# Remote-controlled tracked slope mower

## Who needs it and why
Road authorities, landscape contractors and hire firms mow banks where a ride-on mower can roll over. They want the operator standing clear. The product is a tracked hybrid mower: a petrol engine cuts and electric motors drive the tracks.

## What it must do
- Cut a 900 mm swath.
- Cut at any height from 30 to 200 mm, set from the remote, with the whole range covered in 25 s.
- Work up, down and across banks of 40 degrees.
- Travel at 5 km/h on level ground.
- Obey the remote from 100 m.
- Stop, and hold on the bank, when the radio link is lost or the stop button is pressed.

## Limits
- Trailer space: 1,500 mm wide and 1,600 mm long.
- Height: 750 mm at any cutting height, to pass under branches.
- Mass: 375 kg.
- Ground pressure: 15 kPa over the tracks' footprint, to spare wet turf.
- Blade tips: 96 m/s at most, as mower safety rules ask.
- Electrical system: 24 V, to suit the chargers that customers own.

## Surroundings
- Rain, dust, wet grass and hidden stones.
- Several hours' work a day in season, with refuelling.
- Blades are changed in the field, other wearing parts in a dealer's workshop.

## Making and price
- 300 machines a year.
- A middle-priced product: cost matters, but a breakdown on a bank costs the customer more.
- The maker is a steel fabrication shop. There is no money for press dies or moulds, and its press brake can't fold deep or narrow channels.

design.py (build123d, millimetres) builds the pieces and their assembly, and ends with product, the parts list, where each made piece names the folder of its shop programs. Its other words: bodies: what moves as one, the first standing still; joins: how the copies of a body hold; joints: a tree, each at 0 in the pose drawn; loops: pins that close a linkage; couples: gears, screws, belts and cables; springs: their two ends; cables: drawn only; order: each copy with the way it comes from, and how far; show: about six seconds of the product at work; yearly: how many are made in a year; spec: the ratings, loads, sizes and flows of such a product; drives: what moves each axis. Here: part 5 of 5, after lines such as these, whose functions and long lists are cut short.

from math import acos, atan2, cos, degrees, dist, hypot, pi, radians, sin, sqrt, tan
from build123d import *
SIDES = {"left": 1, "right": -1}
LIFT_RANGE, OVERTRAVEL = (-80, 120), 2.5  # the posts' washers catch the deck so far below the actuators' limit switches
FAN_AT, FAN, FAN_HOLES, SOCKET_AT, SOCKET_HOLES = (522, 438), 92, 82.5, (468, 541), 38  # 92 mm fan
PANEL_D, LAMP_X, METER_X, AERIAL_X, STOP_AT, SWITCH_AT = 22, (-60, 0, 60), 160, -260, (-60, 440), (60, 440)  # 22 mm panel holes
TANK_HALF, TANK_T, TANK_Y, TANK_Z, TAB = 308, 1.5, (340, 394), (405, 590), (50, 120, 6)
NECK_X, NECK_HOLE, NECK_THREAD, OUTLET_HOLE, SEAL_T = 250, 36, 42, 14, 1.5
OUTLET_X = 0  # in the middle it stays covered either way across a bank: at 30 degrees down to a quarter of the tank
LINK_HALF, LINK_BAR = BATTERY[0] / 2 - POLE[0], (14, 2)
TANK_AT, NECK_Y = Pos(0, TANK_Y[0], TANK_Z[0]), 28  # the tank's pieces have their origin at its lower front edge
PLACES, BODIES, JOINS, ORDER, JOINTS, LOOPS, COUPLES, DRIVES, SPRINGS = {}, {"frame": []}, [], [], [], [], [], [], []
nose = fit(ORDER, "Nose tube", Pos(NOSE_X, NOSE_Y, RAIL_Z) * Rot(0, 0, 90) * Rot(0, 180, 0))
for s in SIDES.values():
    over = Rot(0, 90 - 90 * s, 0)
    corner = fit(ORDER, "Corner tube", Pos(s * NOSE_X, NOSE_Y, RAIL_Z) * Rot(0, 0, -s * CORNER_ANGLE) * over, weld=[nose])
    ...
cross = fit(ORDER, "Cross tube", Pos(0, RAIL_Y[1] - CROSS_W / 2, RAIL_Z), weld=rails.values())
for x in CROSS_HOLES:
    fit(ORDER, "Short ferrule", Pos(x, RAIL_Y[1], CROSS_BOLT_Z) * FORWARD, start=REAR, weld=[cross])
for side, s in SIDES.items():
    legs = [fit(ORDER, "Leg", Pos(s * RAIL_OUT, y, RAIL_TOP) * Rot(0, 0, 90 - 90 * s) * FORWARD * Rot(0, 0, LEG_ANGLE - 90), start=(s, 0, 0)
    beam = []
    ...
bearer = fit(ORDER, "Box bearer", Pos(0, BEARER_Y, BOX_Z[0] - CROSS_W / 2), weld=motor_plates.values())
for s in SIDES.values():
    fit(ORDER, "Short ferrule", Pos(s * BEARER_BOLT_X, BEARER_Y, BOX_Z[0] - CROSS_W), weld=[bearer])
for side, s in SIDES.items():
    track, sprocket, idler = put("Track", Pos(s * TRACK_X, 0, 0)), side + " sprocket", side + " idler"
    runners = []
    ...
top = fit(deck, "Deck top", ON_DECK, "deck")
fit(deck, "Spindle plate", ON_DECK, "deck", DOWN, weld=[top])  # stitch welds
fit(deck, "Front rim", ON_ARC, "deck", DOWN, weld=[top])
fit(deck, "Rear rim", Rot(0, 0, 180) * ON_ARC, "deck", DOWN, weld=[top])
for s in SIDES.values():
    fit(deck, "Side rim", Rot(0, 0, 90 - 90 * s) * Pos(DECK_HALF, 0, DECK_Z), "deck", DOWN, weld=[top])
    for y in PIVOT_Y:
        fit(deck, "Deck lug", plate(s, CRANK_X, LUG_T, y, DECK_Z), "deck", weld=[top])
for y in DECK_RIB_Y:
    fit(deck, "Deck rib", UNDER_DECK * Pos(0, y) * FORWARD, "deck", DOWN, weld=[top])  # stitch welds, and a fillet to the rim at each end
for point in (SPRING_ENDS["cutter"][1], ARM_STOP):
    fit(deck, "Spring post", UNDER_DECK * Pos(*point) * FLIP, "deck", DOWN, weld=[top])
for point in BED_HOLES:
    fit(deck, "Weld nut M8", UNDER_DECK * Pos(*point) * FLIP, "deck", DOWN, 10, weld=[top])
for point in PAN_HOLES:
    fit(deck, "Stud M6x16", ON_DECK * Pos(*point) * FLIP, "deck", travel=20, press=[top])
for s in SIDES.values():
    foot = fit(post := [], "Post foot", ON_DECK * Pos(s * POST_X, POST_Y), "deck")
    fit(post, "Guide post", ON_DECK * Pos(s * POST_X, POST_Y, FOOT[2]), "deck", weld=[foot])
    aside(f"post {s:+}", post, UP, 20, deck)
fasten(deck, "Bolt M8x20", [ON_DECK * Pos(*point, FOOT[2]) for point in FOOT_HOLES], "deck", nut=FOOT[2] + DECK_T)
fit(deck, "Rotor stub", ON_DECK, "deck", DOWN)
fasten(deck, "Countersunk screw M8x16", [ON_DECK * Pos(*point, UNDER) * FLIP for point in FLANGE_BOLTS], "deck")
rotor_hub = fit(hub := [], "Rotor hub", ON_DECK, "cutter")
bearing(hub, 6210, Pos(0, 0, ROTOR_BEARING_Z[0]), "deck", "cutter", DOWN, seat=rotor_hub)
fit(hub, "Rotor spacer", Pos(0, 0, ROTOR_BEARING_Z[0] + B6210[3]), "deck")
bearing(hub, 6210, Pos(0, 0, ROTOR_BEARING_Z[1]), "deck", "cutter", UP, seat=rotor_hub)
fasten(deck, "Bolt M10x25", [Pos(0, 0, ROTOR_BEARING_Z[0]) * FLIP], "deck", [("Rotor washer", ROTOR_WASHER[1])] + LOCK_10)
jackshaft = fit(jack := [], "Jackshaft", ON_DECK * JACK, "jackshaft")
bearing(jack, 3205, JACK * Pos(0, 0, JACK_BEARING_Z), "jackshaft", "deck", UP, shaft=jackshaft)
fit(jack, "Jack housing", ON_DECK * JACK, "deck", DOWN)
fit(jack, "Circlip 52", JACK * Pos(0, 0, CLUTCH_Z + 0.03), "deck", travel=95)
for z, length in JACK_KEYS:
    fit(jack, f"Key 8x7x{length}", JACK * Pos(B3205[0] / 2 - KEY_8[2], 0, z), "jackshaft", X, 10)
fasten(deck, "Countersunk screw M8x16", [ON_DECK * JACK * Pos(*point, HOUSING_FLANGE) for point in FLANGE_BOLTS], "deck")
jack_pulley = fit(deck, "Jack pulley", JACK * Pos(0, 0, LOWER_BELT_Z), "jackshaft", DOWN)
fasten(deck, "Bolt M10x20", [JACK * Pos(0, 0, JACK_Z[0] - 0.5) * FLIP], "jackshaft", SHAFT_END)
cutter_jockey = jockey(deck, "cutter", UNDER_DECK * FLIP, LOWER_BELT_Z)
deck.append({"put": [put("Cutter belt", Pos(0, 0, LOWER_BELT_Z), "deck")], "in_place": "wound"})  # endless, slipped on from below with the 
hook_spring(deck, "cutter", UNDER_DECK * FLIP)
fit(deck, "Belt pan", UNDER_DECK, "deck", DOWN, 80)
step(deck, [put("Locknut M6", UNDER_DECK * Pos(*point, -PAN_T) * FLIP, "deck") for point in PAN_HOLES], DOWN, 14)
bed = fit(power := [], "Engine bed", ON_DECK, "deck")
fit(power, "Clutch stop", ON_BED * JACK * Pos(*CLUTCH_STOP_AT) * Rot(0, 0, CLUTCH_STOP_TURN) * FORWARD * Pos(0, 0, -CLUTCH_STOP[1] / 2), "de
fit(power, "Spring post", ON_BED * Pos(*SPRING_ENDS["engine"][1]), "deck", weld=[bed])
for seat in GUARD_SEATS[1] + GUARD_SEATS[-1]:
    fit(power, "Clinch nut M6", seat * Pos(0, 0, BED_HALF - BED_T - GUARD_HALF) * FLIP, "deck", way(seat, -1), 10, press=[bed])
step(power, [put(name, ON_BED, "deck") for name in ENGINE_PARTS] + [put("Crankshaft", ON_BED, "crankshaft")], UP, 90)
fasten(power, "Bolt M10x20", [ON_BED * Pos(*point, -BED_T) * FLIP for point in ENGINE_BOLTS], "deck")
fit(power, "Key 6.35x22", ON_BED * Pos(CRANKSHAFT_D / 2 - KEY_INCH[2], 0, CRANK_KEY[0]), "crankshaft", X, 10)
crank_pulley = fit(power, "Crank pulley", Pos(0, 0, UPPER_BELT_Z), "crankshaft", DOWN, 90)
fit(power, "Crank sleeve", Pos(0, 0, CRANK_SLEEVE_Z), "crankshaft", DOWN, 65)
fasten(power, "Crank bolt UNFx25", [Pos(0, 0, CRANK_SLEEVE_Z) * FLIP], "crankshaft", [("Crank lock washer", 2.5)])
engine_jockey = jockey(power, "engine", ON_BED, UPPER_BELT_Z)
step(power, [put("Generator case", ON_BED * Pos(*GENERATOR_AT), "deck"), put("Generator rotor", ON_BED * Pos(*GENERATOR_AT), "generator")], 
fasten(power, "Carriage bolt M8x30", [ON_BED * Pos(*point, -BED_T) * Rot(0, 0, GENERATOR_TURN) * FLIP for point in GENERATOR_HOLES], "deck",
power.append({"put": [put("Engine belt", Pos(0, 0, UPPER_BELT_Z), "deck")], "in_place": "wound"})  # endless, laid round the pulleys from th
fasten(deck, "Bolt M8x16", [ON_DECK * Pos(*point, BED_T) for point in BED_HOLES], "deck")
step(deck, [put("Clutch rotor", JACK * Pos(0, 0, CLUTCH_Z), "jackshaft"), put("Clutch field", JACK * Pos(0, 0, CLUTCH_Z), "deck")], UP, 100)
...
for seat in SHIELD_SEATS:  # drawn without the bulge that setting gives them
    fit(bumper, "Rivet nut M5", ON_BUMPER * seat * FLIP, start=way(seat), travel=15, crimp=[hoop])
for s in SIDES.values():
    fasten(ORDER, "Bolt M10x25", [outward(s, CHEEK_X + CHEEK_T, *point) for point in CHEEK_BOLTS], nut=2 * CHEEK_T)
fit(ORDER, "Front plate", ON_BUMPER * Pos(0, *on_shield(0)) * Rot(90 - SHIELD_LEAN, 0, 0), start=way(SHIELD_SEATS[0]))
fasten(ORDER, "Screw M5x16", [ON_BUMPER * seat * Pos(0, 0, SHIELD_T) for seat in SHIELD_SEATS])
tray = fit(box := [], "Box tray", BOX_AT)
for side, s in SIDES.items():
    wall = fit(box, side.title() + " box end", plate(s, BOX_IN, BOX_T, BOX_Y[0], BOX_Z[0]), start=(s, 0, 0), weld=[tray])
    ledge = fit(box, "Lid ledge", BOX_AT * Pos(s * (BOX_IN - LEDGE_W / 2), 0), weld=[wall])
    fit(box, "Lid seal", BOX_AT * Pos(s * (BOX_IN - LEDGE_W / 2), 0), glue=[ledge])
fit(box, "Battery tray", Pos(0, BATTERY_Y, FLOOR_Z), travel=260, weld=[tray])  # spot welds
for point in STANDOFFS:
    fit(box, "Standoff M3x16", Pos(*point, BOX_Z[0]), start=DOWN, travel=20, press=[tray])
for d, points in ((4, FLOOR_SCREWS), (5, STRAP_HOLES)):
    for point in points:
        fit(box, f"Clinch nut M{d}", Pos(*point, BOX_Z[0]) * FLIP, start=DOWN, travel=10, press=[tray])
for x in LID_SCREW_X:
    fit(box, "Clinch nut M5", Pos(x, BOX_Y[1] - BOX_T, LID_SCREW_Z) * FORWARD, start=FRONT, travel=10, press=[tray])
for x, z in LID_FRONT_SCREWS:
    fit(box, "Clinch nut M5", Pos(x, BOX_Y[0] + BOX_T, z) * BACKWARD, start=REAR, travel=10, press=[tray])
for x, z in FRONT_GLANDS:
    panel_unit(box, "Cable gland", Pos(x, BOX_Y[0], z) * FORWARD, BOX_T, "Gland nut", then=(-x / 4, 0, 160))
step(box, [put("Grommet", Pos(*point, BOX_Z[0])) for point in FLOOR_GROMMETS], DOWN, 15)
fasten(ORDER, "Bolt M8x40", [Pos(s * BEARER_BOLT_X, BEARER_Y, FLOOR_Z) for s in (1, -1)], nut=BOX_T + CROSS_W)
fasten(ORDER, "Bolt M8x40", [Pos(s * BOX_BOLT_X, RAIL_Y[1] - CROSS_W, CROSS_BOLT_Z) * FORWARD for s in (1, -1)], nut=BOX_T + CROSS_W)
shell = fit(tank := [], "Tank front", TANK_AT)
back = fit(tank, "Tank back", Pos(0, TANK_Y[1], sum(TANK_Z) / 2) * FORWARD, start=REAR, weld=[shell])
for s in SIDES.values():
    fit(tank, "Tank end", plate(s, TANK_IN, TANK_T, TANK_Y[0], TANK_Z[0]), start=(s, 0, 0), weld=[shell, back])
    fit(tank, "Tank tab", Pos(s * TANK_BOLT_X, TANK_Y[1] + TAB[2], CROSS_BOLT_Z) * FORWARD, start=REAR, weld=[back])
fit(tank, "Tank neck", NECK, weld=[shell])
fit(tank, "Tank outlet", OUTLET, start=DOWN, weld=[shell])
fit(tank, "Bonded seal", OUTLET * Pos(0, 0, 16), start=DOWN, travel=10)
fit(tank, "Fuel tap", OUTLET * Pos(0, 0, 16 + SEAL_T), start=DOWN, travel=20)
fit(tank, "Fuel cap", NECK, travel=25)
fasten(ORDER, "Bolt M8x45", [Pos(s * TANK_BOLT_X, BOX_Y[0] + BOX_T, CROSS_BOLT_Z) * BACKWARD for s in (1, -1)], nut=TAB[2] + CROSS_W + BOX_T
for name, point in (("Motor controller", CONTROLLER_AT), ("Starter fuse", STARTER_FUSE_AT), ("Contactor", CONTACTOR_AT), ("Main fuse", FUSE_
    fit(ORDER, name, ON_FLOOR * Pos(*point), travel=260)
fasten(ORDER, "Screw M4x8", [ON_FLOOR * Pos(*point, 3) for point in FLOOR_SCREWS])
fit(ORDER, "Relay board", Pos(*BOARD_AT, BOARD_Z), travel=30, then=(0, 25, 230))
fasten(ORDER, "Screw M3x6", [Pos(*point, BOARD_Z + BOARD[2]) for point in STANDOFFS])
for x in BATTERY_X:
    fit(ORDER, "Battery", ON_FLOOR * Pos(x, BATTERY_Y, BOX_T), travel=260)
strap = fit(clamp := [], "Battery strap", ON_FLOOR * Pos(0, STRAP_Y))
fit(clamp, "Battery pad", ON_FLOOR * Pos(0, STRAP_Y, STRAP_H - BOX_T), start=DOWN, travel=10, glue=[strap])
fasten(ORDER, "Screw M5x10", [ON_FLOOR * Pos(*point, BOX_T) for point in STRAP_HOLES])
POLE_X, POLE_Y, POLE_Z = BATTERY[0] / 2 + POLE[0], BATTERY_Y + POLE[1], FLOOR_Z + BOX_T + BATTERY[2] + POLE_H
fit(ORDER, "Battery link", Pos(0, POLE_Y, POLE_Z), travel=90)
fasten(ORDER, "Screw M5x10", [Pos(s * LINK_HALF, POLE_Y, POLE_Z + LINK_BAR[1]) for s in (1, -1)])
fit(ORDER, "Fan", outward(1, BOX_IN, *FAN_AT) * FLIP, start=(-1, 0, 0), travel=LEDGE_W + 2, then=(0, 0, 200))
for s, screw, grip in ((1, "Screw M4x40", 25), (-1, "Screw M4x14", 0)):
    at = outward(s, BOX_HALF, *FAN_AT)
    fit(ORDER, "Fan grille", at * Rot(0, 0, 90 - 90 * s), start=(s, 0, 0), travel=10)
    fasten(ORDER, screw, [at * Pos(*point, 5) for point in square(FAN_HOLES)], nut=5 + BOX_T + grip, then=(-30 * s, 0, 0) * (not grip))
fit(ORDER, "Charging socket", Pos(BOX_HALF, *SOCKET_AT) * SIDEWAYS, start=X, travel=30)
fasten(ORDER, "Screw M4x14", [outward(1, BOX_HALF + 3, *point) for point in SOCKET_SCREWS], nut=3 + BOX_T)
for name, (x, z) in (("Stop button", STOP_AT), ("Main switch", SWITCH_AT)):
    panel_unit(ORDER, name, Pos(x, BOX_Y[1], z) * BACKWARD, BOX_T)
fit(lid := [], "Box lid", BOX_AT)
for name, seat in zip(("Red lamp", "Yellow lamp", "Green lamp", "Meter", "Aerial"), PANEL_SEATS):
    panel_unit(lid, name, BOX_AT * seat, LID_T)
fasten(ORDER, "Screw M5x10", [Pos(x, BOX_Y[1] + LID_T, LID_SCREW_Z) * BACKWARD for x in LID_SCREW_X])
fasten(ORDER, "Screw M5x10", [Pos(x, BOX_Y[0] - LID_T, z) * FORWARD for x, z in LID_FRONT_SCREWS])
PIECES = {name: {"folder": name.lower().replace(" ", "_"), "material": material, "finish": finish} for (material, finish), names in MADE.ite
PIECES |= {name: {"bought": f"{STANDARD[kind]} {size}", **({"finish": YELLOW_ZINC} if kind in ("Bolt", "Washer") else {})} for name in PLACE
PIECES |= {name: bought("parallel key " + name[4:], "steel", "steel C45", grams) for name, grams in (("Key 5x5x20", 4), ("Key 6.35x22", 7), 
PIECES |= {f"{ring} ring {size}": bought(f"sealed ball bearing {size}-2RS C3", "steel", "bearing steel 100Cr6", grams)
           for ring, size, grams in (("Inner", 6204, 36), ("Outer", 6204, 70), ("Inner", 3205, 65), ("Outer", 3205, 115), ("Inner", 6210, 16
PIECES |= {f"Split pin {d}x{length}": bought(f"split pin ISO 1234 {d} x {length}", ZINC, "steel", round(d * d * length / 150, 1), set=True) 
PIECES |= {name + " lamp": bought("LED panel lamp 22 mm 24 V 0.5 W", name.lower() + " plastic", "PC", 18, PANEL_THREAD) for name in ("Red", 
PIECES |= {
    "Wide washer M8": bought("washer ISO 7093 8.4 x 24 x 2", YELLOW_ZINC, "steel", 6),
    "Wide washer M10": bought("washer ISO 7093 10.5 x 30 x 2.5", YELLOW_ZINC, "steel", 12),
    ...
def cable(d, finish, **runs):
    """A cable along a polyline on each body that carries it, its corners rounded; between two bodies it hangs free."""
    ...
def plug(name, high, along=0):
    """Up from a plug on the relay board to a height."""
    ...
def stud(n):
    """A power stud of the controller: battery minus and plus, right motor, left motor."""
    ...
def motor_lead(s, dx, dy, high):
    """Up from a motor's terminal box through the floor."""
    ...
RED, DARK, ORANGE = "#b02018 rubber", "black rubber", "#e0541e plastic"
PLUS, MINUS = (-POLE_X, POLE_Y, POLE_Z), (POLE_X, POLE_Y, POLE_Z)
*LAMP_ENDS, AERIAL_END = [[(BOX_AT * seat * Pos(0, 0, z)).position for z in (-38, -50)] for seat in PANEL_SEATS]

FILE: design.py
# Supply
#   24 V, 125 A, 170 A peak: two 12 V batteries, 200 A slow fuse, contactor, motor controller; 25 mm2. The generator and its regulator give 28 V, 54 A; 80 A fuse, 16 mm2 in an orange sleeve.
#     That alone carries the machine up 45 degrees at 1.5 km/h, or along the level at 6; the bridges step the voltage down, so a slow climb draws little from the batteries.
#   24 V, 9 A: 15 A fuse, main switch, relay board; 2.5 mm2. On the board a 10 A fuse guards the lift and a 3 A fuse the thin leads.   5 V, 0.1 A: the board's converter, for its controller and the receiver.
#   12 V, 150 A: the lower battery alone feeds the starter, and the engine's own coil makes that good; 175 A fuse, 25 mm2 in an orange sleeve, and an earth cable to the block.
# Loads
#   Travel motors, 61 A, 83 A peak each: the controller's two bridges; 2 x 10 mm2 each. Their fields, 4 A, brakes, 0.8 A, and thermistors: its own outputs and inputs; 6 x 0.75 mm2 each. All go through the floor.
#   Lift actuators, 3.5 A each: 30 A relays K1 and K2 reverse both, behind K7 and with a suppressor on each lead; 2 x 1.5 mm2.   Blade clutch, 2.1 A: K3; 2 x 1.5 mm2.
#   Starter solenoid: K4. K5 either earths the ignition or opens the carburettor's fuel solenoid, 0.3 A; 5 x 1 mm2.
#   Contactor coil, 0.2 A: K6.   Fan, lamps and meter: the board; 2 x 0.5 mm2 each.   Receiver: a coaxial lead from the aerial on the lid, two channels to the controller, four to the board.
#   The stop button breaks the supply of all relay coils and of the 5 V rail: the contactor, the clutch and the lift's feed K7 drop, the brakes close, the fuel is shut off and the ignition is earthed.
#   Once it is let out, the board starts with K1 to K6 off. A lost radio link drops them too.
CABLES = [
    cable(9, RED, frame=[PLUS, (-140, 556, POLE_Z), (-128, 552, 365), (-83, 552, 365)]),
    cable(9, RED, frame=[(-57, 552, 365), (-28, 552, 365), (4, 552, 397), (37, 552, 397)]),
    cable(9, RED, frame=[(63, 552, 397), (150, 552, 397), (235, 582, 397), (stud(1)[0], 582, 397), stud(1)]),
    cable(9, DARK, frame=[MINUS, (212, POLE_Y, POLE_Z), (212, POLE_Y, 391), stud(0)]),
    cable(7, RED, frame=[*motor_lead(1, -4, -2, 434), (*stud(5)[:2], 434), stud(5)]),
    cable(7, DARK, frame=[*motor_lead(1, 4, -2, 424), (*stud(4)[:2], 424), stud(4)]),
    cable(7, RED, frame=[*motor_lead(-1, -4, -2, 391), (-168, 595, 391), (stud(2)[0], 595, 391), stud(2)]),
    cable(7, DARK, frame=[*motor_lead(-1, 4, -2, 391), (-172, 604, 391), (stud(3)[0], 604, 391), stud(3)]),
    cable(6, DARK, frame=[*motor_lead(1, 0, 6, 362), (259, 553, 362)]),
    cable(6, DARK, frame=[*motor_lead(-1, 0, 6, 352), (-200, 585, 352), (205, 585, 352), (238, 555, 352), (259, 555, 352)]),
    cable(3, DARK, frame=[(-148, 552, 347), (-148, 552, 360), (-126, 579, 360), (300, 579, 360), (300, 560, 360)]),
    cable(4, DARK, frame=[*plug("radio", 372), (-250, 528, 372), (-190, 528, 372), (-172, 545, 372), (-172, 545, 347)]),
    cable(3, DARK, frame=[*AERIAL_END, (AERIAL_X, 542, 440), (-160, 548, 400), (-160, 548, 347)]),
    cable(5, RED, frame=[*plug("supply", 424, -2), (-205, 528, 424), (-60, 528, 424), (-60, 539, 357)]),
    cable(5, DARK, frame=[*plug("supply", 514, 3), (130, 484, 514), MINUS]),
    cable(7, DARK, frame=[*plug("main switch", 460), (-205, 568, 460), (0, 568, 460), (SWITCH_AT[0], 546, SWITCH_AT[1]), (SWITCH_AT[0], 578, SWITCH_AT[1])]),
    cable(4, DARK, frame=[*plug("stop", STOP_AT[1]), (-330, 562, STOP_AT[1]), (STOP_AT[0], 562, STOP_AT[1]), (STOP_AT[0], 578, STOP_AT[1])]),
    cable(4, DARK, frame=[*plug("contactor", 377), (-300, 574, 377), (-20, 574, 377), (28, 568, 377)]),
    cable(3, DARK, frame=[*plug("fan", 480), (-300, 590, 480), (250, 590, 480), (405, 522, 505), (405, 522, 484)]),
    *[cable(3, DARK, frame=[*plug("panel", 470 + 5 * k, 7.5 - 5 * k), (-240, 527, 470 + 5 * k), (end.X, 527, 470 + 5 * k), bend, end]) for k, (end, bend) in enumerate(LAMP_ENDS)],
    cable(6, DARK, frame=[*plug("charger", 400), (-220, 436, 422), (300, 436, 422), (345, 500, 505), (402, 505, SOCKET_AT[1]), (402, 477, SOCKET_AT[1])]),
    cable(6, DARK, frame=[*plug("left actuator", 385), (-335, 431.5, 410), (350, 431.5, 410), (390, 452, 470), (390, 452, 540), (390, 404, 540)], left_actuator_body=[(380, 340, 584), (380, 329, 584)]),
    cable(6, DARK, frame=[*plug("right actuator", 470), (-390, 452, 540), (-390, 404, 540)], right_actuator_body=[(-380, 340, 544), (-380, 329, 544)]),
    cable(9, RED, frame=[(0, POLE_Y, POLE_Z + LINK_BAR[1]), (0, POLE_Y, 550), (137, 540, 550), (137, 540, 357)]),
    # to the deck, each with a loop for the lift
    cable(12, ORANGE, frame=[(-86, 539, 357), (-86, 539, 533), (-10, 470, 533), (382, 470, 533), (382, 374, 533), (338, 372, 440), (335, 335, 405)], deck=[(275, 330, 198), (250, 400, 198), (186, 400, 198), (150, 400, 205)]),
    cable(12, ORANGE, frame=[(111, 540, 357), (111, 540, 478), (50, 572, 478), (-150, 572, 478), (-215, 500, 533), (-382, 472, 533), (-382, 376, 533), (-324, 368, 470), (-324, 362, 395)], deck=[(-194, 200, 336.5), (-194, 135, 336.5), (-198, 100, 360), (-192, 48, 360)]),
    cable(12, DARK, frame=[MINUS, (POLE_X, POLE_Y, 552), (90, 445, 552), (-200, 445, 552), (-349, 480, 455), (-349, 352, 455), (-349, 340, 385)], deck=[(-206, 250, 318), (-194, 205, 323.5), (-194, 108, 323.5), (-54, 108, 323.5)]),
    cable(6, DARK, frame=[*plug("engine", 410, 2.5), (-338.5, 460, 458), (-338.5, 345, 458), (-338.5, 325, 380)], deck=[(-203, 200, 330), (-203, 135, 330), (-228, 100, 335), (-228, 30, 335), (-206, 30, 335)]),
    cable(5, DARK, frame=[*plug("clutch", 385), (-339, 466, 449.5), (-339, 385, 449.5), (-345, 385, 335)], deck=[(-215, 304, 297), (20, 304, 297), (50, 266, 303), (50, 266, 282.4)]),
    cable(10, DARK, deck=[(-60, 288, 307), (-10, 288, 307), (50, 299, 307), (226, 299, 307), (226, 364, 202), (150, 364, 202)]),
    cable(8, DARK, deck=[(90, 364, 202), (-222, 364, 202), (-222, -5, 202), (-222, -5, 276), (-128, -5, 276)]),
    # fuel hoses: tap to filter, filter to pump, pump to carburettor
    cable(12, DARK, frame=[(OUTLET_X + 24, 368, 371.5), (252, 368, 371.5), (252, 320, 371.5)], deck=[(204, 180, 361), (204, 140, 361)]),
    cable(12, DARK, deck=[(204, 108, 361), (210, 50, 361), (210, 36, 434), (164, 36, 434)]),
    cable(10, DARK, deck=[(141, 36, 404), (141, 36, 325), (145, -205, 310)]),
]

product = {
    "name": "Remote-controlled tracked hybrid slope mower, 900 mm cut",
    "yearly": 300,
    "pieces": PIECES,
    "bodies": BODIES,
    "joins": JOINS,
    "joints": JOINTS,
    "loops": LOOPS,
    "couples": COUPLES,
    "drives": DRIVES,
    "springs": SPRINGS,
    "cables": CABLES,
    "order": ORDER,
    "show": [{"move": {"crankshaft": 1080, "lift": LIFT_RANGE[0]}, "seconds": 1.5, "steady": True},
             {"move": {"crankshaft": 2520, "left sprocket": 360, "right sprocket": 360}, "seconds": 2, "steady": True},
             {"move": {"crankshaft": 3600, "lift": LIFT_RANGE[1]}, "seconds": 1.5, "steady": True},
             {"move": {"crankshaft": 4320, "left sprocket": 540, "right sprocket": 180, "lift": 0}, "seconds": 1.5, "steady": True}],
    "spec": {"size": [1300, 1400, 620], "grams": 310000, "volts": 24,
             "work": [{"drive": f"{side} actuator", "by": "motor", "out": "lift", "travel": 200, "newtons": 600, "rated": 3000} for side in SIDES],  # each side lifts half of the deck's 120 kg
             "flows": [{"of": "petrol", "bar": 0.02, "in": [NECK_X + 12, TANK_Y[0] + NECK_Y, TANK_Z[1] + 20], "out": [OUTLET_X + 21, TANK_Y[0] + NECK_Y, 371.5], "bore": 3.5}]},
}
